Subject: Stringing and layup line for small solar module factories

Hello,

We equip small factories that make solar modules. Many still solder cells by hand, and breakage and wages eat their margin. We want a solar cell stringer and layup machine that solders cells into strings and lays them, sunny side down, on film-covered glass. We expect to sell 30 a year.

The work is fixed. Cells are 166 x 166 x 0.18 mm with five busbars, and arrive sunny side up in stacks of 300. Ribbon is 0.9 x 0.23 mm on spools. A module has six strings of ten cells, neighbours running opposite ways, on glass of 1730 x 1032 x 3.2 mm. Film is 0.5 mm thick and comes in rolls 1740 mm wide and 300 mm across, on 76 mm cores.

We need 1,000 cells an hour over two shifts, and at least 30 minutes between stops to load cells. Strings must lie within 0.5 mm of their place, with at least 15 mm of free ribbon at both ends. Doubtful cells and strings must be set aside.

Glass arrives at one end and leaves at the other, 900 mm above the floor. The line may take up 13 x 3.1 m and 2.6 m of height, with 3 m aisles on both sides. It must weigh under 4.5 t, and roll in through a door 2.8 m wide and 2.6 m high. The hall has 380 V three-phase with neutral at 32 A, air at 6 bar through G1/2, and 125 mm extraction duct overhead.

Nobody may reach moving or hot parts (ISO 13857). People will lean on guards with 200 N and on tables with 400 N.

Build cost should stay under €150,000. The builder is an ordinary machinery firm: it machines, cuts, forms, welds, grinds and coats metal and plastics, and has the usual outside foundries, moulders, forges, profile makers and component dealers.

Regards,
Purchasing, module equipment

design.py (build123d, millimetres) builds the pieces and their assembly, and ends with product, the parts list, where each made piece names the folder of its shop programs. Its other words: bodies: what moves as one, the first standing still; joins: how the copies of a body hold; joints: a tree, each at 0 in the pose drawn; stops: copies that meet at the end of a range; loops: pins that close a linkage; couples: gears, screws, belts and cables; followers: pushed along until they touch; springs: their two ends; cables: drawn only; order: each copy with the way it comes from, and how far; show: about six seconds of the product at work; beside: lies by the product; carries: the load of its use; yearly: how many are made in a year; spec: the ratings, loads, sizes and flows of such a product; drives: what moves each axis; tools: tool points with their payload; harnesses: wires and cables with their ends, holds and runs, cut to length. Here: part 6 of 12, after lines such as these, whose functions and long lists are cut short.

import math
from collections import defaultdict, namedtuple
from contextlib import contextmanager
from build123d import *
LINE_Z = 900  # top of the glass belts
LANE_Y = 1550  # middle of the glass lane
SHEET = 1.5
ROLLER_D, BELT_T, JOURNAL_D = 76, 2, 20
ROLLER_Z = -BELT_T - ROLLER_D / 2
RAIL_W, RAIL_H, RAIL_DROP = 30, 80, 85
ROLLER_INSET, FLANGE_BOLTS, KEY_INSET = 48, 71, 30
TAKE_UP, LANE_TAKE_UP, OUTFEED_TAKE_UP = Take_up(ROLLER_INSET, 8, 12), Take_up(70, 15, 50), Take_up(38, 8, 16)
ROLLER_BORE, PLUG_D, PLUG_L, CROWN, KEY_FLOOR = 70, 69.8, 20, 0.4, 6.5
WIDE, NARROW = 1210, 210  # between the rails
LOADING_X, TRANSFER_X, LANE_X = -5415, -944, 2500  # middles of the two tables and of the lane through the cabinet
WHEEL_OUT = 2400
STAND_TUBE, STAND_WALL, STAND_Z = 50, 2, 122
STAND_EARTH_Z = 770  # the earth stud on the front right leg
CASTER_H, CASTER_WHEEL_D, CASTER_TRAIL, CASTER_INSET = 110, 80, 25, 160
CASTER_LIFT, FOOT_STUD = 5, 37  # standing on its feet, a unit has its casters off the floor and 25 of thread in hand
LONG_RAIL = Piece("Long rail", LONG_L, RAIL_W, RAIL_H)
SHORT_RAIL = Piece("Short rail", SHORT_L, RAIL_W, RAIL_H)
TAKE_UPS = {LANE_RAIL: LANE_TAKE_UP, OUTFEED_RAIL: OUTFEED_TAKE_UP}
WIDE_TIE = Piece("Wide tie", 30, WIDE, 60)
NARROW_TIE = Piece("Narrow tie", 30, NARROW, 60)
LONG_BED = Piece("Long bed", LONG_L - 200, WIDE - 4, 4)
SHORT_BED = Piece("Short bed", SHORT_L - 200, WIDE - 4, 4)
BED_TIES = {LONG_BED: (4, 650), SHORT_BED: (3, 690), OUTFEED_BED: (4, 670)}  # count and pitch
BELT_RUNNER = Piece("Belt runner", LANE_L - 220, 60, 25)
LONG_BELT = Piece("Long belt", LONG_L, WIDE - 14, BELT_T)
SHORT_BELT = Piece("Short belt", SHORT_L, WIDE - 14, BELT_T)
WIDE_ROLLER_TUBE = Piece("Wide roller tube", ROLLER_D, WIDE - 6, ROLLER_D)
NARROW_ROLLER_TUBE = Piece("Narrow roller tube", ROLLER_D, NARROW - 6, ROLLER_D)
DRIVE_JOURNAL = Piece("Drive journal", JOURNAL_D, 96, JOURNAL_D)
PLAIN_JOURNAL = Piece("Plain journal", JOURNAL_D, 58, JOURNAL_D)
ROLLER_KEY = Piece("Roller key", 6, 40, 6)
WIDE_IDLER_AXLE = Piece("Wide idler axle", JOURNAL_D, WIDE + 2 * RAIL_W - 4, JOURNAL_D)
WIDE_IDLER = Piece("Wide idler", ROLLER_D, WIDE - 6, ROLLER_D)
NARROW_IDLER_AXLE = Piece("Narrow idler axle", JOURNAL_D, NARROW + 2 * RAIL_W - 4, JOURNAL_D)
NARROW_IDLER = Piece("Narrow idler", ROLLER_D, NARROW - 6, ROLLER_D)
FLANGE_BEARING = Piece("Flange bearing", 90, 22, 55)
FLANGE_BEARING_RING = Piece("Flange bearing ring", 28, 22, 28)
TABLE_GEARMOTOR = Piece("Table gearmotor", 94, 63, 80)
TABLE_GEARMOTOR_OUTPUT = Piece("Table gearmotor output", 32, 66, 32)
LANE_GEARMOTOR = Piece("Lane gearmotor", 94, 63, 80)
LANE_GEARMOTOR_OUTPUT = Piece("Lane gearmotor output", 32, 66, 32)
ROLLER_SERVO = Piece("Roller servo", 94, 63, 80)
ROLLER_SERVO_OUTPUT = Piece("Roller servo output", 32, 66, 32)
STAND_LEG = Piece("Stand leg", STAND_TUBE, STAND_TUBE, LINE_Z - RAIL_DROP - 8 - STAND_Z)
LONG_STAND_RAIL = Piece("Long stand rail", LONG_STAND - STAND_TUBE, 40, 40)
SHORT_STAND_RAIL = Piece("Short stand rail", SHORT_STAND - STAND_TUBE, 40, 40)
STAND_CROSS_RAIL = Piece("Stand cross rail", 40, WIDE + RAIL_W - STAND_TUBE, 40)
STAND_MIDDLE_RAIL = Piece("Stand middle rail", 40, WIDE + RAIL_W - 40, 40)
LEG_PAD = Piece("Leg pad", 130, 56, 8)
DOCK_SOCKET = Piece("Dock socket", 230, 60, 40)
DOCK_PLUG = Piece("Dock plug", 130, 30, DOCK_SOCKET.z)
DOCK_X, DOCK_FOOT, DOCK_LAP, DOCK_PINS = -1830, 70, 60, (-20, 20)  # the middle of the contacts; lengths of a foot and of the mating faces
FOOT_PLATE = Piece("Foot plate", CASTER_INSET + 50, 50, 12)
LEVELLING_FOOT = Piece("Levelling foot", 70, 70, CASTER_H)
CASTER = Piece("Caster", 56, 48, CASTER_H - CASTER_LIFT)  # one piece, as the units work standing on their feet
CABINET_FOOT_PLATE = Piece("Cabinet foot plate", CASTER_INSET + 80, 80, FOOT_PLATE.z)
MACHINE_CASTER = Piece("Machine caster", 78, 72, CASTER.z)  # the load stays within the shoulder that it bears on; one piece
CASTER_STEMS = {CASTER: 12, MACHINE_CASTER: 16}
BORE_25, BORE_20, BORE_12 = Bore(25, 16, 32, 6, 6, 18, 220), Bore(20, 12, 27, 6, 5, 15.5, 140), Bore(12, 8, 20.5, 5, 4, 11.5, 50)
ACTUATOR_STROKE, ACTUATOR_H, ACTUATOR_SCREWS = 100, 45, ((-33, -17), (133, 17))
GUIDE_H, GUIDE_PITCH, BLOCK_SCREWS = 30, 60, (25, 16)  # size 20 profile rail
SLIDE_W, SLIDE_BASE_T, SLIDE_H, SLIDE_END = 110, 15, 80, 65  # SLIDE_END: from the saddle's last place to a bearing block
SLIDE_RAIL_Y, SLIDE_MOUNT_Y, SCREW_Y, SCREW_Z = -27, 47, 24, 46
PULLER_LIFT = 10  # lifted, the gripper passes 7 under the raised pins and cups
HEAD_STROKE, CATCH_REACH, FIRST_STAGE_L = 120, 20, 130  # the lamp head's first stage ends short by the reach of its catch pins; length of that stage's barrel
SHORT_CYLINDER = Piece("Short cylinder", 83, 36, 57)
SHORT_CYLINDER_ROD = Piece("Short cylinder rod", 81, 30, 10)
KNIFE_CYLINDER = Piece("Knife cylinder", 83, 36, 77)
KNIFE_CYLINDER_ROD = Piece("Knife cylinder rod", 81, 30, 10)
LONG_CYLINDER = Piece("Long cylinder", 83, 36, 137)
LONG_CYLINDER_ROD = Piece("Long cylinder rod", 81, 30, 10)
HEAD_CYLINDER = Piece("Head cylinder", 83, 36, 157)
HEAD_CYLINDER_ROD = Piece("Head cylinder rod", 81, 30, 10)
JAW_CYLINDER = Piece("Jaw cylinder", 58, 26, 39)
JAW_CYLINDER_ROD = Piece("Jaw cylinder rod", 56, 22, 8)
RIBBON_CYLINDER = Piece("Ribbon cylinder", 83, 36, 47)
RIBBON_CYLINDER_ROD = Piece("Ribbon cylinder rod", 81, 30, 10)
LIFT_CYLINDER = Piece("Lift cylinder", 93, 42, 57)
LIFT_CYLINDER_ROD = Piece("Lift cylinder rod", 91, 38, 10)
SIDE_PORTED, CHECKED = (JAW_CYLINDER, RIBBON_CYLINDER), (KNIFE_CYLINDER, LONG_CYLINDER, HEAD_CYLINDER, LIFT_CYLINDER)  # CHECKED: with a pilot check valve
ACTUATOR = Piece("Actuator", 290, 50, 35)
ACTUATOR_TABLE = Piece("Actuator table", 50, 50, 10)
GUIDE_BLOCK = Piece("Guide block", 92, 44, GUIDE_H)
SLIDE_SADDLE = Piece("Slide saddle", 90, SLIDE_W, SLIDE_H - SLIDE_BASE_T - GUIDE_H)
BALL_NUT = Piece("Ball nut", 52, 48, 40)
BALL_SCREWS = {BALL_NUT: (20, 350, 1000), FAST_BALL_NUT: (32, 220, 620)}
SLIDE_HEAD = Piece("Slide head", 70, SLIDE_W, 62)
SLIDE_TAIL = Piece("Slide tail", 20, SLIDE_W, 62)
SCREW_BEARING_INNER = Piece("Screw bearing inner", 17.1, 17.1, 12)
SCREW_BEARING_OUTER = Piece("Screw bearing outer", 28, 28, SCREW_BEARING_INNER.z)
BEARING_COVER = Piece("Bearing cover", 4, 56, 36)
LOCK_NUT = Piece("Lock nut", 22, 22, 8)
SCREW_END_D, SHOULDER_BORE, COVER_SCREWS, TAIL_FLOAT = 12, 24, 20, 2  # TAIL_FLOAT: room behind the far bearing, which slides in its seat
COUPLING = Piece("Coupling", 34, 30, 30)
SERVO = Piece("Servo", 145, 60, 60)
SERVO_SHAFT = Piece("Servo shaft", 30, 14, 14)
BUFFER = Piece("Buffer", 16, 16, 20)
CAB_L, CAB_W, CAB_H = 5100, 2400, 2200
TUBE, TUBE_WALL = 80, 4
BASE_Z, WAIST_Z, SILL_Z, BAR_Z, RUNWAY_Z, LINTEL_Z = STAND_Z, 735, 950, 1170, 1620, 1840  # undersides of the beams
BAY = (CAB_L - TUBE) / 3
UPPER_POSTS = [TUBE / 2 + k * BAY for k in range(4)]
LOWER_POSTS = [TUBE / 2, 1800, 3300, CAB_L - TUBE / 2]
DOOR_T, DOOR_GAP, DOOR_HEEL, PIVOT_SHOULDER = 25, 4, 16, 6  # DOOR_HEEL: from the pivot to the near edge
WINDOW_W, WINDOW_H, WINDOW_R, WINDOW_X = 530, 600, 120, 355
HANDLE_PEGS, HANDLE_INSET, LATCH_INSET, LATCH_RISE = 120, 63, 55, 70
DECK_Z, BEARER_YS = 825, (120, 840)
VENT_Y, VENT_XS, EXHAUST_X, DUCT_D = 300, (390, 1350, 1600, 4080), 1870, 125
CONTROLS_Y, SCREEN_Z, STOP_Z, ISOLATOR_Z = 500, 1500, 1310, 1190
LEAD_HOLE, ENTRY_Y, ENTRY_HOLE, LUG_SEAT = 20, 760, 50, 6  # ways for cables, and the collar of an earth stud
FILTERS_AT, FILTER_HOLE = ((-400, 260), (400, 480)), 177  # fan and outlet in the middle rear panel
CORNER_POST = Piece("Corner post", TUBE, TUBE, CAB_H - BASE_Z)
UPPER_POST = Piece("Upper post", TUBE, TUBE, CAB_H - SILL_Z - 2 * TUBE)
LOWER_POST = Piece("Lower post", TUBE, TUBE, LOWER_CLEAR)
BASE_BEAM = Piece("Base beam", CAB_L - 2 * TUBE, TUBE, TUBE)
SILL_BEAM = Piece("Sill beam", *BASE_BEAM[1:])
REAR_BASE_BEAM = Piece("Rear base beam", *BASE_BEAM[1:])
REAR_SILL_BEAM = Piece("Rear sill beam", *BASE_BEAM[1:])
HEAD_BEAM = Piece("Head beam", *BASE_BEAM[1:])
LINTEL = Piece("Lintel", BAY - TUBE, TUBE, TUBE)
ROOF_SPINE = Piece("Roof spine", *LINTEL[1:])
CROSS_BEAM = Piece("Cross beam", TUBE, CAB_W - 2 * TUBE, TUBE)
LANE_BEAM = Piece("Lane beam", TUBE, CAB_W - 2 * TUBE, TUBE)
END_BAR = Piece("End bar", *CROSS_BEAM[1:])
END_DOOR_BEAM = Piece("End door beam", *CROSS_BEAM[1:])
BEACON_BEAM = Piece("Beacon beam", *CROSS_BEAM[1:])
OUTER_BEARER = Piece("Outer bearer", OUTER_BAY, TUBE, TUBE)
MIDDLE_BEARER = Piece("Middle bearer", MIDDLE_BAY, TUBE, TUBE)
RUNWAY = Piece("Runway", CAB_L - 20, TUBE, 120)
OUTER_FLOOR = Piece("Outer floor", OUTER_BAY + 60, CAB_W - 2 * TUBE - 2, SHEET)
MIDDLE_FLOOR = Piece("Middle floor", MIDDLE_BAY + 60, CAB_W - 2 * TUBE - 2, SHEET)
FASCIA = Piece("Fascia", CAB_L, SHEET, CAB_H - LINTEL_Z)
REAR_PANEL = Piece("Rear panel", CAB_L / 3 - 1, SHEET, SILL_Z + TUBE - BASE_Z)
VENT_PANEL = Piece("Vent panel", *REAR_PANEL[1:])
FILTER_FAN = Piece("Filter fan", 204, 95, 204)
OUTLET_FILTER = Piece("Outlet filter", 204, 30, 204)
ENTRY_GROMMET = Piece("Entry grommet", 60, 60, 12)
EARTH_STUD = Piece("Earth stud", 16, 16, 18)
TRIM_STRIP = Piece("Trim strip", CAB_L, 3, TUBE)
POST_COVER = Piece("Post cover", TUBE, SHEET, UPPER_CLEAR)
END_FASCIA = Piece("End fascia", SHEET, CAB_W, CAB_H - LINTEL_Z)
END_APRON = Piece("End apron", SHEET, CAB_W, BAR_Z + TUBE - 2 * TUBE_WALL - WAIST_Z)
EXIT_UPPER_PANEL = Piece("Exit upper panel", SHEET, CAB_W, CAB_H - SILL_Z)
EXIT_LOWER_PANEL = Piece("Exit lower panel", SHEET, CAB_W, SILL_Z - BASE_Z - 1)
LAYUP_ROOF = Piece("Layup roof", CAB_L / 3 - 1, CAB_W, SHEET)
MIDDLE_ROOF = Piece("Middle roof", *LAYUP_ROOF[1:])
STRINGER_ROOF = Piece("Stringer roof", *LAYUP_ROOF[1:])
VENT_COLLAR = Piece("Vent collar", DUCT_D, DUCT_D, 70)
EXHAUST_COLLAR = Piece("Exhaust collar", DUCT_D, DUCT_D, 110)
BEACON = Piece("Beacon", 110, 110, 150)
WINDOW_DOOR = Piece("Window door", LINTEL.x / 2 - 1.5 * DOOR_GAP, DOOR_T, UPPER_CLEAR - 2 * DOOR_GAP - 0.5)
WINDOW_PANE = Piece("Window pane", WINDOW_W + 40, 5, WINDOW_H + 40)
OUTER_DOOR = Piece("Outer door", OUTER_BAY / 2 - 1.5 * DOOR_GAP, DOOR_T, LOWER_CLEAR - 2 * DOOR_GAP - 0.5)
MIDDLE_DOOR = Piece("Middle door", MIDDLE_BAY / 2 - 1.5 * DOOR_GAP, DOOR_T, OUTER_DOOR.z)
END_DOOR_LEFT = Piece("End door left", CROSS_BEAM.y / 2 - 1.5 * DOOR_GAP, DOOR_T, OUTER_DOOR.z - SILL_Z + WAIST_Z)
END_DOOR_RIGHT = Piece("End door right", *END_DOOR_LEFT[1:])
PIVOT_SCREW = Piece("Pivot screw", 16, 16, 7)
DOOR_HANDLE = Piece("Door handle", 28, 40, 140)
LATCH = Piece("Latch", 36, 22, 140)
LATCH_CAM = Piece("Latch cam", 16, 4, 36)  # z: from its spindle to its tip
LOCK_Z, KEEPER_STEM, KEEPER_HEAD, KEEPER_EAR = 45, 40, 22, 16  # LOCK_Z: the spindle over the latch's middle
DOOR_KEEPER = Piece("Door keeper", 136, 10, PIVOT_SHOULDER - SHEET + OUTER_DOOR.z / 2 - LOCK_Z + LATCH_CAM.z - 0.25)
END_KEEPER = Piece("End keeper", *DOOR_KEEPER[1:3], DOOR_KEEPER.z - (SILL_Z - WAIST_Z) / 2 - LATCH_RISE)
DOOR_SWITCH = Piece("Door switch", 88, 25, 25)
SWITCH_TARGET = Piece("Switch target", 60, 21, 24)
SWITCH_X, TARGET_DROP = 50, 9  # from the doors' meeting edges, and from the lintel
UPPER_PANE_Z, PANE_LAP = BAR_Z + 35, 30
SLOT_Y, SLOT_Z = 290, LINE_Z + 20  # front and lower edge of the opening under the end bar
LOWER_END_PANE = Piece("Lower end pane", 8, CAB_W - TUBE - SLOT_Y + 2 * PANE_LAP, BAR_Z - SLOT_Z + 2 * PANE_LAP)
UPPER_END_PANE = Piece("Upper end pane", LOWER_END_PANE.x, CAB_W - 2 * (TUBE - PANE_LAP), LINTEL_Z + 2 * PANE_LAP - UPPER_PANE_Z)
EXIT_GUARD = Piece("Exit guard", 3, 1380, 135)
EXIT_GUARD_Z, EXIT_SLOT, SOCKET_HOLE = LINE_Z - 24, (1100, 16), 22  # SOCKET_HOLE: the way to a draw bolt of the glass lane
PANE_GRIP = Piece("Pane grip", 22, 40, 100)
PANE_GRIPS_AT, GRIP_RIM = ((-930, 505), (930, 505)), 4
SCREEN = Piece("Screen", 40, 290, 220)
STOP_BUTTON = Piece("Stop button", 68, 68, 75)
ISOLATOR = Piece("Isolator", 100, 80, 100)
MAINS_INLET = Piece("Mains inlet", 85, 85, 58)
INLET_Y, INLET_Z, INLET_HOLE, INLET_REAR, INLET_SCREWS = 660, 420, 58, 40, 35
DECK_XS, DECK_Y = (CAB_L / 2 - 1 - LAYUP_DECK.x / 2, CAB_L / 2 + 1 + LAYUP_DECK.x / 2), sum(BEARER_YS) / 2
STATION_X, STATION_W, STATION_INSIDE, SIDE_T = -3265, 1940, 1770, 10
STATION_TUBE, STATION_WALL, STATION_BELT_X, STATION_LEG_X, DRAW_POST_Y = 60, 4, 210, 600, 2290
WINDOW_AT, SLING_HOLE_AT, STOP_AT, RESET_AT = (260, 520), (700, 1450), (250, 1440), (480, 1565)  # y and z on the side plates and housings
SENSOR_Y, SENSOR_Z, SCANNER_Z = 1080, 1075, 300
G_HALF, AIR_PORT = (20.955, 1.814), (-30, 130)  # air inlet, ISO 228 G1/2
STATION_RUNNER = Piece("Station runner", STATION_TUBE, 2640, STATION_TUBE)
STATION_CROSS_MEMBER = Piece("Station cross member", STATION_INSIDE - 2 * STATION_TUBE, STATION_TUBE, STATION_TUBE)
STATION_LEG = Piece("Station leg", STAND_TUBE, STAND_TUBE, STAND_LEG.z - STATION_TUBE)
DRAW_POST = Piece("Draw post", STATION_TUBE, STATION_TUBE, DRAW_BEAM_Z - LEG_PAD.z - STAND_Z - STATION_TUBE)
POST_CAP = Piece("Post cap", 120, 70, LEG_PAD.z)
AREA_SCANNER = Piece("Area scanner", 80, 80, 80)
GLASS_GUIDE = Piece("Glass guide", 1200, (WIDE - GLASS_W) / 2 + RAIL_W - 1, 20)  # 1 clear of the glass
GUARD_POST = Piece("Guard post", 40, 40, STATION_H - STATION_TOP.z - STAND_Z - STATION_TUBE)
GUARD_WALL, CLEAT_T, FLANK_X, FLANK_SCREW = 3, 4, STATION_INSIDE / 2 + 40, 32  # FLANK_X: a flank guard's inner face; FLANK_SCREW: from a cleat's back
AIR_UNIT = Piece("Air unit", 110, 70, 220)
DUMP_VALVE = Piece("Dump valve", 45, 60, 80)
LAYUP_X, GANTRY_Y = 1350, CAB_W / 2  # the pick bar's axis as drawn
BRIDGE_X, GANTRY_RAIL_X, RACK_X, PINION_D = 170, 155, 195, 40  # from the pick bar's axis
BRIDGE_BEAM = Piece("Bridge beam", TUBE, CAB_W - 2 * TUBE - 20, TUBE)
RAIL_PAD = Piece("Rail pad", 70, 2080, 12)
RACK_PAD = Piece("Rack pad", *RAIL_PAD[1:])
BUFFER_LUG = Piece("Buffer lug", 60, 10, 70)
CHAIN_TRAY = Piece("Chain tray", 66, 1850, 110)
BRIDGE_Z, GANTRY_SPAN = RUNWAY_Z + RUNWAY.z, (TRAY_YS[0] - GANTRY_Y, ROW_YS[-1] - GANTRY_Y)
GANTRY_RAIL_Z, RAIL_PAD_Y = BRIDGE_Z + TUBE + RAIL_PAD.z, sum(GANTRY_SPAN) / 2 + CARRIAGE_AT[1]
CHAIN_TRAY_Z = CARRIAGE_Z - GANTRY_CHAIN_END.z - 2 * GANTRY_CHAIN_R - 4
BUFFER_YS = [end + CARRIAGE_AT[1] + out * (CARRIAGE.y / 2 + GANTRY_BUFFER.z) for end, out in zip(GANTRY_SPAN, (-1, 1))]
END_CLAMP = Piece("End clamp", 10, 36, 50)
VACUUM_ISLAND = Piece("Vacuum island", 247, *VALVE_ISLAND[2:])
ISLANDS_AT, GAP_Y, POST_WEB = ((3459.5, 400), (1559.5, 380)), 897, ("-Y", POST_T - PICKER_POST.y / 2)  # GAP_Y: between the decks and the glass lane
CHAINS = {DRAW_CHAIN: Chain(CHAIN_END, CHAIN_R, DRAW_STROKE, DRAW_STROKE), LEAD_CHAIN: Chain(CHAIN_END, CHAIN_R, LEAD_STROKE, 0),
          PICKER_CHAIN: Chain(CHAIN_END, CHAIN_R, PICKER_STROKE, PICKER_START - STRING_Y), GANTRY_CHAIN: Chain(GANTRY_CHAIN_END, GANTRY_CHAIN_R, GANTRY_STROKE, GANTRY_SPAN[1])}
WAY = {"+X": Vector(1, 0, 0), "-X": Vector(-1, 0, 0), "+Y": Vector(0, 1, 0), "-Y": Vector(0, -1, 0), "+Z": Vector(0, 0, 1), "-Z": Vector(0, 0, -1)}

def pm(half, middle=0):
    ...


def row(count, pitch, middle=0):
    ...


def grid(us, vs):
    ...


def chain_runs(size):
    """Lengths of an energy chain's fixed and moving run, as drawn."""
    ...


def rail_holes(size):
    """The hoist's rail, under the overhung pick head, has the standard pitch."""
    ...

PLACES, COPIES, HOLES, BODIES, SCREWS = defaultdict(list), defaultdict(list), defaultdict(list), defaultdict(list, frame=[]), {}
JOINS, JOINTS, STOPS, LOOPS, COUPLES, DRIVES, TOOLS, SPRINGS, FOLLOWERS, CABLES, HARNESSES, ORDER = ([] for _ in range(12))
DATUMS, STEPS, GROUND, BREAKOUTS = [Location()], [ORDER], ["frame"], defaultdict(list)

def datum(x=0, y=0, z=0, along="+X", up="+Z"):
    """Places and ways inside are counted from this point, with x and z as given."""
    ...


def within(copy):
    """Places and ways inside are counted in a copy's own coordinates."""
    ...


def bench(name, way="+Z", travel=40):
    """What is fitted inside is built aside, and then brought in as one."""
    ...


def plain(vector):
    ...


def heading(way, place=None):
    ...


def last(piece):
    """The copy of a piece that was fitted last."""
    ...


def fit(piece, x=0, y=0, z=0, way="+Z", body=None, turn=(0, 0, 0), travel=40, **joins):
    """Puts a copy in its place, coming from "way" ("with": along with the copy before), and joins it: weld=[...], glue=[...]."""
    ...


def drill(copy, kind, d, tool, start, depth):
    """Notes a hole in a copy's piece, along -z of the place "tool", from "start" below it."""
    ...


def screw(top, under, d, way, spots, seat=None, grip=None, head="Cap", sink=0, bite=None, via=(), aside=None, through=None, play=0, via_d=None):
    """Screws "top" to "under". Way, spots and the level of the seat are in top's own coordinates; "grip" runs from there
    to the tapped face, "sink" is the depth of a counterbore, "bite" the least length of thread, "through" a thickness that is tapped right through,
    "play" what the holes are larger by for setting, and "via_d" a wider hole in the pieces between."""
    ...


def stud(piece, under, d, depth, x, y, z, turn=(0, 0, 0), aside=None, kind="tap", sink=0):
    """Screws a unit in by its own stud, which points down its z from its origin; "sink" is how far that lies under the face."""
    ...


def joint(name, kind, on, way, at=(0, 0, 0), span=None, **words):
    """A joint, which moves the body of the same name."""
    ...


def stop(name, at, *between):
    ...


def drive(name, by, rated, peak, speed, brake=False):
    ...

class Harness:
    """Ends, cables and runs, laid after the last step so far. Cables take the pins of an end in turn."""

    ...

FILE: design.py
# -------------------- Layout, in the order of assembly --------------------


def foot_and_caster(plate, tube=None, caster=CASTER):
    """A levelling foot at the outer end of a foot plate and a caster at the inner one. The foot's stud rises into a leg, or through a hole into the tube over it."""
    with within(plate):
        foot = stud(LEVELLING_FOOT, plate, 12, FOOT_PLATE.z, -CASTER_INSET / 2, 0, 0, (180, 0, 0), (0, 0, -FOOT_STUD))
        stud(caster, plate, CASTER_STEMS[caster], FOOT_PLATE.z, CASTER_INSET / 2, 0, 0, (180, 0, 0))
    if tube:
        drill(tube, "clearance", 16, foot.place, FOOT_PLATE.z, TUBE_WALL)


def drive_roller(name, tube, way, journal=DRIVE_JOURNAL):
    """Tube and journals, welded on the bench; the datum is the roller's middle."""
    with bench(name + " roller", way):
        shell = fit(tube, body=name)
        keyed = fit(journal, 0, -tube.y / 2, 0, "-Y", name, weld=[shell])
        return keyed, fit(PLAIN_JOURNAL, 0, tube.y / 2, 0, "+Y", name, (0, 0, 180), weld=[shell])


def flange_unit(name, shaft, wall, y):
    """A flange bearing on a face that looks along +y, its inner ring a light press on the shaft."""
    housing = fit(FLANGE_BEARING, 0, y, 0, "+Y", wall.body)
    fit(FLANGE_BEARING_RING, 0, y, 0, "with", name, press=[shaft])
    screw(housing, wall, 8, "-Y", grid(pm(FLANGE_BOLTS / 2), 0), 8, 8, bite=8, through=min(wall.piece[1:]))


# case, output, rated and peak N m, degrees a second
TABLE_DRIVE = (TABLE_GEARMOTOR, TABLE_GEARMOTOR_OUTPUT, 9, 16, 420)
LANE_DRIVE = (LANE_GEARMOTOR, LANE_GEARMOTOR_OUTPUT, 9, 16, 420)
INDEXING_DRIVE = (ROLLER_SERVO, ROLLER_SERVO_OUTPUT, 11, 34, 600)


def roller_drive(name, tube, journals, walls, face, motor):
    """Flange bearing on the plain journal; key and shaft-mounted gearmotor on the other."""
    flange_unit(name, journals[1], walls[1], face)
    fit(ROLLER_KEY, 0, -tube.y / 2 - journals[0].piece.y + KEY_INSET, KEY_FLOOR, body=name, travel=8)
    unit = fit(motor[0], 0, -face, 0, "-Y", travel=90), fit(motor[1], 0, -face, 0, "with", name)
    screw(unit[0], walls[0], 8, "+Y", grid(pm(FLANGE_BOLTS / 2), 0), -motor[0].y, motor[0].y, sink=8, bite=8, through=min(walls[0].piece[1:]))
    joint(name, "hinge", GROUND[-1], "+Y")
    drive(name, unit, *motor[2:])


def conveyor(name, rail, belt, motor, bed, tie_xs, belt_ys=(0,)):
    """A conveyor that runs toward +x, driven at its far end; the datum is the middle of the belt's top.
    "bed" is a slider bed, or a function that fits what carries the belt on ties laid flat."""
    tie, tube, axle, idler = ((NARROW_TIE, NARROW_ROLLER_TUBE, NARROW_IDLER_AXLE, NARROW_IDLER) if motor is INDEXING_DRIVE
                              else (WIDE_TIE, WIDE_ROLLER_TUBE, WIDE_IDLER_AXLE, WIDE_IDLER))
    reach, side, flat = rail.x / 2 - ROLLER_INSET, (tie.y + RAIL_W) / 2, callable(bed)
    roller_z, tie_z = -belt.z - ROLLER_D / 2, -belt.z - (BELT_RUNNER.z + tie.x / 2 if flat else bed.z + tie.z / 2)
    inset = TAKE_UPS.get(rail, TAKE_UP).inset
    idler_x, middle = inset - rail.x / 2, (inset - ROLLER_INSET) / 2
    rear = fit(rail, 0, side, -RAIL_DROP)
    ties = [fit(tie, x - tie.z / 2, 0, tie_z, "-Y", turn=(0, 90, 0)) if flat else fit(tie, x, 0, tie_z - tie.z / 2, "-Y") for x in tie_xs]
    with datum(reach, 0, roller_z):
        journals = drive_roller(name, tube, "-Y")
    dead = fit(axle, idler_x, 0, roller_z, "-Y")
    shell = fit(idler, idler_x, 0, roller_z, "with", name + " idler")
    if flat:
        bed(ties)
    else:
        sheet = fit(bed, 0, 0, -belt.z - bed.z)
        for x, copy in zip(tie_xs, ties):
            screw(sheet, copy, 4, "-Z", grid(x, pm(bed.y / 2 - 40)), head="Flat")
    belts = [fit(belt, middle, y, roller_z, "wound") for y in belt_ys]
    front = fit(rail, 0, -side, -RAIL_DROP, "-Y", travel=110)
    for copy, way in ((front, "+Y"), (rear, "-Y")):
        for x, cross in zip(tie_xs, ties):
            screw(copy, cross, 8, way, [(x, RAIL_DROP + tie_z)], sink=9)
        # A draw bolt in the rail's end pulls the axle along its slot: it tensions the belt and sets its tracking, and takes a spanner from the side.
        screw(copy, dead, 8, "+X", [(0, RAIL_DROP + roller_z)], grip=inset - JOURNAL_D / 2, head="Hex", bite=JOURNAL_D, through=JOURNAL_D)
    with datum(reach, 0, roller_z):
        roller_drive(name, tube, journals, (front, rear), side + RAIL_W / 2, motor)
    joint(name + " idler", "hinge", GROUND[-1], "+Y", (idler_x, 0, roller_z))
    COUPLES.extend({"follows": name + " idler", "drive": name, "between": [shell, BODIES[name][0]], "belt": loop} for loop in belts)
    return front, rear


def dock_half(piece, rail, x, foot_x):
    """Socket or plug on the flank of a front rail; the datum is on the floor under the lane's middle."""
    half = fit(piece, x, -WIDE / 2 - RAIL_W - DOCK_PLUG.y, LINE_Z + ROLLER_Z - piece.z / 2, "-Y")
    screw(half, rail, 5, "+Y", grid(pm(15, foot_x), piece.z / 2), DOCK_PLUG.y - piece.y, piece.y, sink=piece.y - 12)


def belt_table(name, x, rail, belt, bed, stand_rail, docked=False):
    half, side = (stand_rail.x + STAND_TUBE) / 2, (WIDE + RAIL_W) / 2
    with datum(x, LANE_Y), bench(name + " table", "+Y" if docked else "+Z"):
        middle = fit(STAND_MIDDLE_RAIL, 0, 0, STAND_Z)
        lows = {v: fit(stand_rail, 0, v, STAND_Z, weld=[middle]) for v in pm(side)}
        legs = {(u, v): fit(STAND_LEG, u, v, STAND_Z, weld=[lows[v]]) for u, v in grid(pm(half), pm(side))}
        for u in pm(half):
            fit(STAND_CROSS_RAIL, u, 0, STAND_Z, weld=[legs[u, v] for v in pm(side)])
        for v in pm(side):
            fit(stand_rail, 0, v, STAND_Z + STAND_LEG.z - 70, weld=[legs[u, v] for u in pm(half)])
        pads = {at: fit(LEG_PAD, *at, STAND_Z + STAND_LEG.z, weld=[leg]) for at, leg in legs.items()}
        plates = [fit(FOOT_PLATE, u - math.copysign(CASTER_INSET / 2, u), v, CASTER_H, "-Z", turn=(0, 0, 180 * (u > 0)), weld=[leg, lows[v]])
                  for (u, v), leg in legs.items()]
        fit(EARTH_STUD, half, -side - STAND_TUBE / 2, STAND_EARTH_Z, "-Y", turn=(90, 0, 0), weld=[legs[half, -side]])
        for plate in plates:
            foot_and_caster(plate)
        with datum(z=LINE_Z), bench(name + " conveyor"):
            rails = conveyor(name, rail, belt, TABLE_DRIVE, bed, row(*BED_TIES[bed]))
        for (u, v), seat in pads.items():
            screw(seat, rails[v > 0], 8, "+Z", [(math.copysign(48, u), 0)], bite=12)
        if docked:
            dock_half(DOCK_PLUG, rails[0], DOCK_X - x, DOCK_PLUG.x - DOCK_LAP / 2 - 25)


def belt_tables():
    belt_table("loading belt", LOADING_X, LONG_RAIL, LONG_BELT, LONG_BED, LONG_STAND_RAIL)
    # The transfer table only stands in the line, where it takes its power from a dock; it is wheeled out to open the doors in the cabinet's end.
    with datum(y=LANE_Y):
        dock_half(DOCK_SOCKET, COPIES[LONG_RAIL][0], DOCK_X, (DOCK_LAP + DOCK_FOOT) / 2 - DOCK_SOCKET.x)
    GROUND.append("transfer table")
    joint("transfer table", "slide", "frame", "+Y", (TRANSFER_X, LANE_Y, 0), (0, WHEEL_OUT), comes_out=True, lifts_off=True, holds_by="hand")
    belt_table("transfer belt", TRANSFER_X, SHORT_RAIL, SHORT_BELT, SHORT_BED, SHORT_STAND_RAIL, docked=True)
    stop("transfer table", 0, last(DOCK_PLUG), last(DOCK_SOCKET))
    GROUND.pop()


Cylinder_kind = namedtuple("Cylinder_kind", "case rod bore stroke screw_z")
SHORT_STROKE = Cylinder_kind(SHORT_CYLINDER, SHORT_CYLINDER_ROD, BORE_20, 20, -17)
KNIFE_STROKE = Cylinder_kind(KNIFE_CYLINDER, KNIFE_CYLINDER_ROD, BORE_20, 40, -17)
LONG_STROKE = Cylinder_kind(LONG_CYLINDER, LONG_CYLINDER_ROD, BORE_20, 100, -60)
DUAL_STROKE = Cylinder_kind(HEAD_CYLINDER, HEAD_CYLINDER_ROD, BORE_20, HEAD_STROKE, -40)
JAW_STROKE = Cylinder_kind(JAW_CYLINDER, JAW_CYLINDER_ROD, BORE_12, 10, -12)
RIBBON_STROKE = Cylinder_kind(RIBBON_CYLINDER, RIBBON_CYLINDER_ROD, BORE_20, 10, -17)
LIFT_STROKE = Cylinder_kind(LIFT_CYLINDER, LIFT_CYLINDER_ROD, BORE_25, PULLER_LIFT, -17)
STROKES = SHORT_STROKE, KNIFE_STROKE, LONG_STROKE, DUAL_STROKE, JAW_STROKE, RIBBON_STROKE, LIFT_STROKE


def air_axis(name, kind, walls, xs=(0,), out=0, speed=100, pressing=None, through=None):
    """Guided cylinders in a row, screwed to walls on their +y side. The datum is the face of the tool plates, which push along +z.
    "pressing": the travel at which they bear on their work, short of the end of their stroke."""
    plates, front = [], -kind.rod.z - kind.bore.gap - out
    for x, wall in zip(xs, walls):
        case = fit(kind.case, x, 0, front, "-Y", wall.body)
        plates.append(fit(kind.rod, x, 0, 0, "with", name))
        screw(case, wall, kind.bore.screw, "+Y", grid(pm(kind.bore.screw_x), kind.screw_z), sink=max(kind.bore.screw + 1, kind.case.y - 30), through=through)
    span = -out, kind.stroke - out if pressing is None else pressing
    joint(name, "slide", case.body, "+Z", span=span)
    for end in span if pressing is None else span[:1]:
        stop(name, end, plates[-1], case)
    force = kind.bore.newtons * len(xs)
    drive(name, (case, plates[-1]), force, 1.4 * force, speed, kind.case in CHECKED)
    return plates


def servo_actuator(name, wall, at, unit=(ACTUATOR, ACTUATOR_TABLE), d=4, spots=ACTUATOR_SCREWS):
    """Bought slide that runs along +x; the datum is its underside at the start of the travel."""
    case, table = fit(unit[0], body=wall.body), fit(unit[1], at, 0, 0, "with", name)
    screw(case, wall, d, "-Z", spots, sink=25)
    joint(name, "slide", wall.body, "+X", (at, 0, ACTUATOR_H), (-at, ACTUATOR_STROKE - at))
    for end in (-at, ACTUATOR_STROKE - at):
        stop(name, end, table, case)
    drive(name, (case, table), 200, 400, 100, True)
    return table


def linear_guide(name, rail, seat, block_xs, travel=40):
    """A rail along x with its blocks, screwed down in all its holes; the datum is the middle of its underside. A block is pushed along to bare the holes under it."""
    track = fit(rail, body=seat.body, travel=travel)
    blocks = [fit(GUIDE_BLOCK, x, 0, 0, "with", name) for x in block_xs]
    covered = [[x for x in rail_holes(rail) if abs(x - at) < GUIDE_BLOCK.x / 2 + 6] for at in block_xs]
    screw(track, seat, 5, "-Z", grid([x for x in rail_holes(rail) if x not in sum(covered, [])], 0), sink=8.5)
    for runner, xs in zip(blocks, covered):
        if xs:
            screw(track, seat, 5, "-Z", grid(xs, 0), sink=8.5)
            STEPS[-1][-1]["aside"] = {runner: plain(Vector(heading("+X")) * (GUIDE_BLOCK.x + 18))}
    return blocks


def screw_slide(name, base, rail, shaft, wall, at, mounts, speed, ball_nut=BALL_NUT):
    """Servo and ball screw slide along +x; the datum is its underside at the start of the travel, and the saddle stands at "at".
    The bearing in the head takes the thrust both ways; the one in the tail floats."""
    on, rotor, stroke = wall.body, name + " screw", shaft.x - 2 * SLIDE_END
    near, far = -SLIDE_END, stroke + SLIDE_END
    flange = near - SLIDE_HEAD.x
    with bench(name + " slide"):
        bed = fit(base, flange + base.x / 2, body=on)
        with datum(stroke / 2, SLIDE_RAIL_Y, base.z):
            runner, = linear_guide(name, rail, bed, [at - stroke / 2])
        saddle = fit(SLIDE_SADDLE, at, 0, base.z + GUIDE_H, body=name)
        screw(saddle, runner, 5, "-Z", grid(pm(BLOCK_SCREWS[0]), pm(BLOCK_SCREWS[1], SLIDE_RAIL_Y)), sink=6, bite=6)
        spindle = fit(shaft, near, SCREW_Y, SCREW_Z, "-X", rotor, travel=shaft.x)
        nut = fit(ball_nut, at - SLIDE_SADDLE.x / 2, SCREW_Y, SCREW_Z, "with", name)
        screw(nut, saddle, 5, "+X", grid(pm(19), 0), -10, 10, "Button")
        ends = []
        for housing, face, out, way in ((SLIDE_HEAD, near, -1, "-X"), (SLIDE_TAIL, far, 1, "+X")):
            seat, turn = (face, SCREW_Y, SCREW_Z), (0, 90 * out, 0)
            with bench(f"{name} {housing.name.lower()}", way, 50):
                ends.append(fit(housing, face + out * housing.x / 2, 0, base.z, body=on))
                if housing is SLIDE_HEAD:
                    fit(SCREW_BEARING_OUTER, *seat, "+X", on, turn, press=ends)
                    fit(SCREW_BEARING_INNER, *seat, "with", rotor, turn, press=[spindle])
                    screw(fit(BEARING_COVER, face + BEARING_COVER.x / 2, SCREW_Y, SCREW_Z, "+X", on), ends[0], 4, "-X", grid(pm(COVER_SCREWS), 0), head="Flat")
                else:
                    fit(SCREW_BEARING_OUTER, *seat, "-X", on, turn)
                    fit(SCREW_BEARING_INNER, *seat, "with", rotor, turn, press=[spindle])
                stop(name, face - out * SLIDE_END - at, saddle, stud(BUFFER, ends[-1], 6, 11, face, SLIDE_RAIL_Y, 62, (0, -90 * out, 0)))
            screw(ends[-1], bed, 6, "-Z", grid(0, pm(SLIDE_MOUNT_Y + 1)), sink=7, through=base.z)
        fit(LOCK_NUT, near - SCREW_BEARING_INNER.z, SCREW_Y, SCREW_Z, "-X", rotor, (0, -90, 0), 60)
        hub = fit(COUPLING, flange + SERVO_SHAFT.x + 1, SCREW_Y, SCREW_Z, "-X", rotor, travel=60, clamp=[spindle])
        motor = fit(SERVO, flange, SCREW_Y, SCREW_Z, "-X", on), fit(SERVO_SHAFT, flange, SCREW_Y, SCREW_Z, "with", rotor, clamp=[hub])
        screw(motor[0], ends[0], 5, "+X", [(-24.75, -24.75), (24.75, 24.75)], -8, 8)
    screw(bed, wall, 6, "-Z", [(x - flange - base.x / 2, y) for x, y in mounts], sink=7)
    joint(name, "slide", on, "+X", (at, 0, SLIDE_H), (-at, stroke - at))
    joint(rotor, "hinge", on, "+X", (near, SCREW_Y, SCREW_Z))
    lead, rated, peak = BALL_SCREWS[ball_nut]
    COUPLES.append({"follows": rotor, "drive": name, "ratio": 360 / lead, "between": [spindle, nut], "unit": True})
    drive(name, motor, rated, peak, speed, True)
    return saddle


def din_row(piece, plate, middle, face, z, units, gap):
    """A top-hat rail on a plate that faces -y, and the units on it from the left."""
    rail, x = fit(piece, middle, face, z, "-Y"), middle - piece.x / 2 + 40
    screw(rail, plate, 5, "+Y", grid(pm(piece.x / 2 - 15), 0), -1, 1, "Button", bite=5)
    fit(END_CLAMP, x - END_CLAMP.x / 2, face - piece.y, z, "-Y", snap=[rail])
    for unit in units:
        fit(unit, x + unit.x / 2, face - piece.y, z, "-Y", snap=[rail])
        x += unit.x + gap
    fit(END_CLAMP, x - gap + END_CLAMP.x / 2, face - piece.y, z, "-Y", snap=[rail])


def air_inlet(plate, x, face, z):
    """Air unit and dump valve on a plate that faces -y."""
    screw(fit(AIR_UNIT, x, face, z, "-Y"), plate, 5, "+Y", grid(pm(42), 155), -60, 60, bite=4)
    screw(fit(DUMP_VALVE, x + (AIR_UNIT.x + DUMP_VALVE.x) / 2, face, z + AIR_PORT[1], "-Y"), plate, 5, "+Y", grid(0, (-12, 25)), -DUMP_VALVE.y, DUMP_VALVE.y, bite=4)


def hang_chain(piece, bed, driver, thick=3, through=None, travel=40):
    """An energy chain on a bed, and its moving bracket under a driver. The datum is on the bed, under the end of the moving run; the bend lies toward +y."""
    (lower, upper), (end, radius, *_) = chain_runs(piece), CHAINS[piece]
    ear, middle = end.x / 2 - 5, radius + piece.z / 2
    screw(fit(piece, 0, upper, middle, "+Y", bed.body), bed, 4, "-Z", [(ear, end.y / 2 - lower)], 3 - middle, 3, "Button", bite=5, through=through)
    bracket = fit(end, 0, 0, middle + radius, "-Y", driver.body, travel=travel)
    tool = driver.place.inverse() * bracket.place * Pos(ear, end.y / 2, end.z - piece.z / 2 + thick)
    way, at = max(WAY, key=lambda name: WAY[name].dot(Vector(heading("-Z", tool)))), dict(zip("XYZ", plain(tool.position)))
    seat = at.pop(way[1])
    screw(driver, bracket, 4, way, [tuple(at.values())], seat, thick)


def valve_island(k):
    screw(fit(VACUUM_ISLAND, *ISLANDS_AT[k], DECK_Z), CABINET["deck"], 4, "-Z", grid(pm(VACUUM_ISLAND.x / 2 - 6), 0), 20, 20)


CABINET = {"switches": []}  # copies that later modules are fixed to


@contextmanager
def long_side(side):
    """Datum at the left end of the front or the rear wall, as seen from outside."""
    with datum() if side == "front" else datum(CAB_L, CAB_W, 0, "-X"):
        yield


def wall_member(side, level, k):
    """What the k-th cross beam of a level meets in a long side."""
    if k in (0, 3):
        return CABINET[side, "posts"][k]
    return CABINET[side, "lower posts"][k - 1] if level == "waist" else CABINET[side, level]


def cross_member(level, k, x, z):
    """The k-th cross beam of a level, welded to the front wall."""
    special = {("base", 0): END_DOOR_BEAM, ("waist", 0): END_DOOR_BEAM, ("waist", 1): LANE_BEAM, ("waist", 2): LANE_BEAM, ("head", 0): BEACON_BEAM}
    over = (level, k) == ("waist", 0)
    return fit(special.get((level, k), CROSS_BEAM), x, CAB_W / 2, z + TUBE * over, "+Y", turn=(180 * over, 0, 0), weld=[wall_member("front", level, k)])


def gantry_bridge():
    """Two beams across the runways, with pads for rails and rack, the chain's tray and a lug for each buffer."""
    with datum(LAYUP_X, GANTRY_Y):
        beams = [fit(BRIDGE_BEAM, x, 0, BRIDGE_Z, "-X", travel=LAYUP_X + 300, weld=CABINET["runways"]) for x in pm(BRIDGE_X)[::-1]][::-1]
        for piece, x, beam in zip((RAIL_PAD, RACK_PAD), pm(BRIDGE_X), beams):
            fit(piece, x, RAIL_PAD_Y, BRIDGE_Z + TUBE, "-X", weld=[beam])
        fit(CHAIN_TRAY, -BRIDGE_X - (TUBE + CHAIN_TRAY.x) / 2, 0, CHAIN_TRAY_Z, "-X", travel=LAYUP_X, weld=beams[:1])
        for y, out in zip(BUFFER_YS, (-1, 1)):
            fit(BUFFER_LUG, BRIDGE_X + (TUBE - BUFFER_LUG.x) / 2, y + out * BUFFER_LUG.y / 2, BRIDGE_Z + TUBE, weld=beams[1:])

def cabinet_frame():
    """Each long side is welded flat; cross beams join them, and runways, bearers and the gantry's bridge follow. Feet and grommets go on after coating."""
    middle, head_z, frame = TUBE / 2, CAB_H - TUBE, CABINET
    for side in ("front", "rear"):
        with long_side(side), bench(side + " wall frame", "-Y"):
            base = frame[side, "base"] = fit(BASE_BEAM if side == "front" else REAR_BASE_BEAM, CAB_L / 2, middle, BASE_Z)
            lower = frame[side, "lower posts"] = [fit(LOWER_POST, x, middle, BASE_Z + TUBE, weld=[base]) for x in LOWER_POSTS[1:3]]
            sill = frame[side, "sill"] = fit(SILL_BEAM if side == "front" else REAR_SILL_BEAM, CAB_L / 2, middle, SILL_Z, weld=lower)
            upper = [fit(UPPER_POST, x, middle, SILL_Z + TUBE, weld=[sill]) for x in UPPER_POSTS[1:3]]
            head = frame[side, "head"] = fit(HEAD_BEAM, CAB_L / 2, middle, head_z, weld=upper)
            left, right = (fit(CORNER_POST, x, middle, BASE_Z, "-Y", turn=(0, 0, 180 * (side == "rear")), weld=[base, sill, head]) for x in UPPER_POSTS[::3])
            posts = frame[side, "posts"] = [left, *upper, right]
            frame[side, "lintels"] = [fit(LINTEL, x + BAY / 2, middle, LINTEL_Z, "-Y", weld=posts[k:k + 2]) for k, x in enumerate(UPPER_POSTS[:3])]
            for x, inward in ((middle, 1), (LOWER_POSTS[1] + 150, -1), (LOWER_POSTS[2], -1), (CAB_L - middle, -1)):
                fit(CABINET_FOOT_PLATE, x + inward * CASTER_INSET / 2, middle, CASTER_H, "-Z", turn=(0, 0, 90 - 90 * inward), weld=[base])
        if side == "front":
            posts, across_y = frame["front", "posts"], CAB_W / 2
            ties = frame["ties"] = {}
            for level, xs, z in (("base", LOWER_POSTS, BASE_Z), ("waist", LOWER_POSTS, WAIST_Z), ("head", UPPER_POSTS, head_z)):
                ties[level] = [cross_member(level, k, x, z) for k, x in enumerate(xs)]
            ends = frame["ends"] = {(k, z): fit(END_BAR if z == BAR_Z else CROSS_BEAM, UPPER_POSTS[k], across_y, z, "+Y", weld=[posts[k]]) for k, z in ((0, BAR_Z), (0, LINTEL_Z), (3, SILL_Z))}
    rear_posts = frame["rear", "posts"][::-1]
    JOINS.extend([beam, wall_member("rear", level, 3 - k), "weld"] for level in ties for k, beam in enumerate(ties[level]))
    JOINS.extend([beam, rear_posts[k], "weld"] for (k, z), beam in ends.items())
    frame["spines"] = [fit(ROOF_SPINE, x + BAY / 2, across_y, head_z, weld=ties["head"][k:k + 2]) for k, x in enumerate(UPPER_POSTS[:3])]
    frame["runways"] = [fit(RUNWAY, CAB_L / 2, y, RUNWAY_Z, "-X", travel=CAB_L, weld=frame[side, "posts"]) for side, y in zip(("front", "rear"), pm(across_y - 1.5 * TUBE, across_y))]
    frame["bearers"], floors = [], []
    for k, (bearer, floor) in enumerate(((OUTER_BEARER, OUTER_FLOOR), (MIDDLE_BEARER, MIDDLE_FLOOR), (OUTER_BEARER, OUTER_FLOOR))):
        x = sum(LOWER_POSTS[k:k + 2]) / 2
        frame["bearers"].append([fit(bearer, x, y, WAIST_Z, "-Z", travel=100, weld=ties["waist"][k:k + 2]) for y in BEARER_YS])
        floors.append(fit(floor, x, across_y, BASE_Z - floor.z, "-Z", weld=ties["base"][k:k + 2]))
    frame["earth"] = fit(EARTH_STUD, LOWER_POSTS[2], ENTRY_Y - 60, BASE_Z + TUBE, weld=[ties["base"][2]])
    gantry_bridge()
    for plate, tube in zip(COPIES[CABINET_FOOT_PLATE], (tube for side in ("front", "rear") for tube in (None, frame[side, "base"], frame[side, "base"], None))):
        foot_and_caster(plate, tube, MACHINE_CASTER)
    for sheet in floors[::2]:
        fit(ENTRY_GROMMET, sheet.place.position.X, ENTRY_Y, BASE_Z, snap=[sheet])


@contextmanager
def deck_module(k, piece, path):
    """A deck is fitted out aside, and then passed in through an end of the cabinet."""
    with bench(piece.name.lower(), path):
        deck = CABINET["deck"] = fit(piece, DECK_XS[k], DECK_Y, WAIST_Z + TUBE)
        yield
    for x, bearers in zip((-850, 1195), CABINET["bearers"][k:]):
        for y, bearer in zip(pm(piece.y / 2 - 18), bearers):
            screw(deck, bearer, 8, "-Z", [(x, y)], bite=6)


def swing(reach, rise, radius=0):
    """Degrees through which a door turns until its face meets an edge that lies "reach" behind its pivot and "rise" before it."""
    return round(math.degrees(math.atan2(reach, rise) + math.acos((DOOR_T / 2 + radius) / math.hypot(reach, rise))), 1)


def door_pair(name, first, doors, xs, zs, beams, jambs, after=()):
    """Two doors in the opening xs by zs of a wall that faces -y, each on two pivot screws. Each glazed door has its own interlock; the others lock with a key,
    and their keeper is set to the cams when they hang shut."""
    glazed, centre = doors[0] is WINDOW_DOOR, sum(xs) / 2
    if glazed:
        catches = [fit(DOOR_SWITCH, x, DOOR_T + DOOR_SWITCH.y / 2, zs[1] - DOOR_SWITCH.z, "-Z") for x in pm(SWITCH_X, centre)]
        CABINET["switches"].append(catches)
        for catch in catches:
            screw(catch, beams[1], 4, "+Z", grid(pm(35), 0), bite=5)
    heel, corner, leaves = DOOR_HEEL + DOOR_GAP, 2 * TUBE_WALL, []
    wide = swing(heel, DOOR_T / 2 + SHEET) if jambs[0].piece is POST_COVER else swing(heel + corner, DOOR_T / 2 - corner, corner)
    for k, (door, jamb, along, up) in enumerate(zip(doors, jambs, ("+X", "-X"), ("+Z", "-Z"))):
        body, x = f"{name} {first + k}", pm(xs[1] - centre - DOOR_HEEL - DOOR_GAP, centre)[k]
        with datum(x, 0, zs[1] - PIVOT_SHOULDER + SHEET - door.z / 2, along, up):
            with bench(body, "-Y"):
                leaf, edge = fit(door, body=body), door.x - DOOR_HEEL
                if glazed:
                    fit(WINDOW_PANE, WINDOW_X, SHEET, 0, "+Y", body, glue=[leaf])
                    fit(DOOR_HANDLE, edge - HANDLE_INSET, 0, 0, "-Y", body, snap=[leaf])
                    rise = WAY[up].Z * (door.z / 2 + PIVOT_SHOULDER - SHEET - TARGET_DROP - SWITCH_TARGET.z / 2)
                    fit(SWITCH_TARGET, edge + DOOR_GAP / 2 - SWITCH_X, SHEET + SWITCH_TARGET.y / 2, rise - SWITCH_TARGET.z / 2, "+Y", body, glue=[leaf])
                else:
                    latch = fit(LATCH, edge - LATCH_INSET, 0, LATCH_RISE * (1 - 2 * k) * (doors[0] is END_DOOR_LEFT), "-Y", body, (0, 180 * k, 0), 50, snap=[leaf])
                    with within(latch):
                        cam = fit(LATCH_CAM, 0, 0, LOCK_Z, "with", body + " lock")
                        joint(cam.body, "hinge", body, ("+Y", "-Y")[k], (0, 0, LOCK_Z), (0, 90), holds_by=[latch, cam])
            joint(body, "hinge", "frame", "-Z", (0, DOOR_T / 2, 0), (0, wide), **({} if glazed else {"after": {cam.body: 90, **dict(after)}}))
        for beam, z, over in zip(beams, zs, (0, 180)):
            stud(PIVOT_SCREW, beam, 8, 10, x, DOOR_T / 2, z, (over, 0, 0), (0, 200, 0))
        stop(body, wide, leaf, jamb)
        leaves.append(leaf)
    if not glazed:
        tee = END_KEEPER if doors[0] is END_DOOR_LEFT else DOOR_KEEPER
        catch = fit(tee, centre, DOOR_T + tee.y / 2, zs[1] - tee.z, [(0, 0, -260), (0, 100, 0)])
        screw(catch, beams[1], 5, "+Z", grid(pm((KEEPER_STEM + KEEPER_EAR) / 2), 0), tee.z - KEEPER_EAR, KEEPER_EAR, bite=TUBE_WALL, aside=(0, 100, 0))
        catches = catch, catch
    for leaf, catch in zip(leaves, catches):
        stop(leaf.body, 0, leaf, catch)


def cabinet_skin():
    mains, guards = Harness("Mains"), Harness("Guards")
    frame, thirds = CABINET, row(3, CAB_L / 3, CAB_L / 2)
    upper_zs, lower_zs = (SILL_Z + TUBE, LINTEL_Z), (BASE_Z + TUBE, SILL_Z)
    for side in ("front", "rear"):
        posts = frame[side, "posts"]
        lower = [posts[0], *frame[side, "lower posts"], posts[3]]
        with long_side(side):
            fit(FASCIA, CAB_L / 2, -SHEET / 2, LINTEL_Z, "-Y", glue=[frame[side, "head"], *frame[side, "lintels"]])  # panels on show are bonded with structural tape
            jambs = [fit(POST_COVER, x, -SHEET / 2, upper_zs[0], "-Y", glue=[post]) if side == "front" else post for x, post in zip(UPPER_POSTS, posts)]
            beams = frame[side, "base"], frame[side, "sill"]
            for k in range(3):
                door_pair(side + " door", 2 * k + 1, (WINDOW_DOOR, WINDOW_DOOR), (UPPER_POSTS[k] + TUBE / 2, UPPER_POSTS[k + 1] - TUBE / 2), upper_zs,
                          (beams[1], frame[side, "lintels"][k]), jambs[k:])
                if side == "front":
                    door_pair("lower door", 2 * k + 1, [MIDDLE_DOOR if k == 1 else OUTER_DOOR] * 2, (LOWER_POSTS[k] + TUBE / 2, LOWER_POSTS[k + 1] - TUBE / 2), lower_zs, beams, lower[k:])
                else:
                    panel = fit(VENT_PANEL if k == 1 else REAR_PANEL, thirds[k], -SHEET / 2, BASE_Z, "-Y")
                    for unit, (x, z) in zip((FILTER_FAN, OUTLET_FILTER), FILTERS_AT if k == 1 else ()):
                        fit(unit, thirds[k] + x, -SHEET, BASE_Z + z, "-Y", travel=unit.y, snap=[panel])
                    for beam, z in zip(beams, (TUBE / 2, REAR_PANEL.z - TUBE / 2)):
                        screw(panel, beam, 5, "+Y", grid(pm(600), z), head="Button")
    fit(TRIM_STRIP, CAB_L / 2, -TRIM_STRIP.y / 2, SILL_Z, "-Y", glue=[frame["front", "sill"]])
    left_posts, right_posts = ((frame["front", "posts"][k], frame["rear", "posts"][3 - k]) for k in (0, 3))
    with datum(0, CAB_W, 0, "-Y"):
        door_pair("end door", 1, (END_DOOR_LEFT, END_DOOR_RIGHT), (TUBE, CAB_W - TUBE), (lower_zs[0], WAIST_Z), (frame["ties"]["base"][0], frame["ties"]["waist"][0]), left_posts[::-1],
                  after={"transfer table": WHEEL_OUT})
    apron = fit(END_APRON, -SHEET / 2, CAB_W / 2, WAIST_Z, "-X", glue=[frame["ties"]["waist"][0], frame["ends"][0, BAR_Z], *left_posts])
    fascia = fit(END_FASCIA, -SHEET / 2, CAB_W / 2, LINTEL_Z, "-X", glue=[frame["ties"]["head"][0], *left_posts])
    with bench("control wall", "+X"):
        wall = fit(EXIT_UPPER_PANEL, CAB_L + SHEET / 2, CAB_W / 2, SILL_Z)
        for control, z, tilt, half in ((SCREEN, SCREEN_Z, 0, SCREEN.y / 2 - 7), (STOP_BUTTON, STOP_Z, 90, 24), (ISOLATOR, ISOLATOR_Z, 90, 30)):
            unit = fit(control, CAB_L + SHEET, CONTROLS_Y, z, "+X", turn=(0, tilt, 0))
            screw(wall, unit, 4, "+X", grid(pm(half, CONTROLS_Y - CAB_W / 2), z - SILL_Z), head="Button")
    with bench("inlet wall", "+X", 60):
        skirt = fit(EXIT_LOWER_PANEL, CAB_L + SHEET / 2, CAB_W / 2, BASE_Z)
        inlet = fit(MAINS_INLET, CAB_L + SHEET, INLET_Y, INLET_Z, "+X", turn=(0, 90, 0), travel=60)
        screw(skirt, inlet, 4, "+X", zip(pm(INLET_SCREWS, INLET_Y - CAB_W / 2), pm(INLET_SCREWS, INLET_Z - BASE_Z)), head="Button")
    for panel in (wall, skirt):
        for y, post in zip(pm((CAB_W - TUBE) / 2), right_posts):
            screw(panel, post, 5, "-X", grid(y, (150, panel.piece.z - 150)), head="Button")
    mask = fit(EXIT_GUARD, CAB_L + SHEET + EXIT_GUARD.x / 2, LANE_Y, EXIT_GUARD_Z, "+X")
    screw(mask, frame["ends"][3, SILL_Z], 5, "-X", grid(row(3, 640), SILL_Z + TUBE / 2 - EXIT_GUARD_Z), grip=EXIT_GUARD.x + SHEET, head="Button", bite=5, via=[wall])
    pane_x = -SHEET - LOWER_END_PANE.x / 2
    fit(LOWER_END_PANE, pane_x, (SLOT_Y + CAB_W - TUBE) / 2, SLOT_Z - PANE_LAP, "-X", glue=[apron])
    pane = fit(UPPER_END_PANE, pane_x, CAB_W / 2, UPPER_PANE_Z, "-X")
    with within(pane):
        for at in PANE_GRIPS_AT:
            fit(PANE_GRIP, -UPPER_END_PANE.x / 2, *at, "-X", snap=[pane])
    for level, z in ((BAR_Z, 20), (LINTEL_Z, UPPER_END_PANE.z - 20)):
        screw(pane, frame["ends"][0, level], 5, "+X", grid(row(4, 700), z), grip=UPPER_END_PANE.x + SHEET, head="Button", bite=5, via=[apron if level == BAR_Z else fascia], play=1.5)
    roofs, collars = [], [*((VENT_COLLAR, x) for x in VENT_XS), (EXHAUST_COLLAR, EXHAUST_X)]
    for x, piece in zip(thirds, (LAYUP_ROOF, MIDDLE_ROOF, STRINGER_ROOF)):
        with bench(piece.name.lower()):
            roofs.append(fit(piece, x, CAB_W / 2, CAB_H))
            for collar, at in collars:
                if abs(at - x) < piece.x / 2:
                    fit(collar, at, VENT_Y, CAB_H + SHEET, weld=roofs[-1:])
        for side, y in zip(("front", "rear"), pm((CAB_W - TUBE) / 2)):
            screw(roofs[-1], frame[side, "head"], 5, "-Z", grid(pm(700), y), head="Button")
    screw(fit(BEACON, TUBE / 2, CAB_W / 2, CAB_H + SHEET), frame["ties"]["head"][0], 4, "-Z", grid(0, pm(BEACON.y / 2 + 6)), 5, 5 + SHEET, bite=5, via=roofs[:1])
    mains_wiring(mains)
    guard_wiring(guards)
    door_links()


def station_base():
    side, lane, top = (STATION_INSIDE - STATION_TUBE) / 2, pm((WIDE + RAIL_W) / 2, LANE_Y), STAND_Z + STATION_TUBE
    ys = (DRAW_POST_Y + STATION_TUBE - STATION_RUNNER.y, *lane, DRAW_POST_Y)
    runner_y = DRAW_POST_Y + (STATION_TUBE - STATION_RUNNER.y) / 2
    left = fit(STATION_RUNNER, -side, runner_y, STAND_Z)
    members = {y: fit(STATION_CROSS_MEMBER, 0, y, STAND_Z, weld=[left]) for y in ys}
    runners = left, fit(STATION_RUNNER, side, runner_y, top, turn=(0, 180, 0), weld=members.values())
    pads = {(x, y): fit(LEG_PAD, x, y, top + STATION_LEG.z, weld=[fit(STATION_LEG, x, y, top, weld=[members[y]])]) for x, y in grid(pm(STATION_LEG_X), lane)}
    post = fit(DRAW_POST, 0, DRAW_POST_Y, top, weld=[members[DRAW_POST_Y]])
    cap = fit(POST_CAP, 0, DRAW_POST_Y, top + DRAW_POST.z, weld=[post])
    plates = [fit(FOOT_PLATE, x - math.copysign(CASTER_INSET / 2, x), y, CASTER_H, "-Z", turn=(0, 0, 180 * (x > 0)), weld=[members[y], runners[x > 0]])
              for x, y in grid(pm(side), ys[::3])]
    fit(EARTH_STUD, 300, ys[0], top, weld=[members[ys[0]]])
    for sign, runner in zip((-1, 1), runners):  # on the runners' inner edges, so that the belt's gearmotor can be drawn off
        x, y = sign * (side - (STATION_TUBE - GUARD_POST.x) / 2), DRAW_POST_Y + (STATION_TUBE - GUARD_POST.y) / 2
        upright = fit(GUARD_POST, x, y, top, weld=[runner])
        guard_cleat(sign, y - GUARD_POST.y / 2 - CLEAT_T, "-Y", weld=[upright])
    for along in ("+X", "-X"):  # one scanner watches the rear, the other both flanks up to the housings
        with datum(0, DRAW_POST_Y, SCANNER_Z, along):
            screw(fit(AREA_SCANNER, 0, STATION_TUBE / 2, 0, "+Y"), post, 4, "-Y", grid(pm(12), AREA_SCANNER.z + 10), 5, 5, bite=5)
    for k, plate in enumerate(plates):
        foot_and_caster(plate, runners[k // 2])
    with datum(STATION_BELT_X, LANE_Y, LINE_Z, "-X"), bench("station conveyor"):
        rails = conveyor("station belt", LONG_RAIL, LONG_BELT, TABLE_DRIVE, LONG_BED, row(*BED_TIES[LONG_BED]))
    for (x, y), seat in pads.items():
        screw(seat, rails[y < LANE_Y], 8, "+Z", [(math.copysign(48, x), 0)], bite=12)
    for rail, along in zip(rails, ("-X", "+X")):
        with datum(0, LANE_Y, LINE_Z - RAIL_DROP + RAIL_H, along):
            guide = fit(GLASS_GUIDE, 0, (GLASS_GUIDE.y - WIDE) / 2 - RAIL_W)
            screw(guide, rail, 6, "-Z", grid(row(3, 400), (RAIL_W - GLASS_GUIDE.y) / 2), sink=9)
    return runners, cap


def bolt_side(runner, plate):
    """Three screws from inside the runner, through holes in its inner wall."""
    middle = WINDOW_AT[0] - DRAW_POST_Y - (STATION_TUBE - STATION_RUNNER.y) / 2
    screw(runner, plate, 10, "-X", grid(row(3, 480, middle), STATION_TUBE / 2), sink=STATION_TUBE - STATION_WALL, bite=SIDE_T, through=SIDE_T)


def station_beam(piece, y, z, flat=False, body=None):
    """A profile along x, placed by its axis."""
    return fit(piece, 0, y + piece.z / 2, z, "+X", body, (90, 0, 0)) if flat else fit(piece, 0, y, z - piece.z / 2, "+X", body)
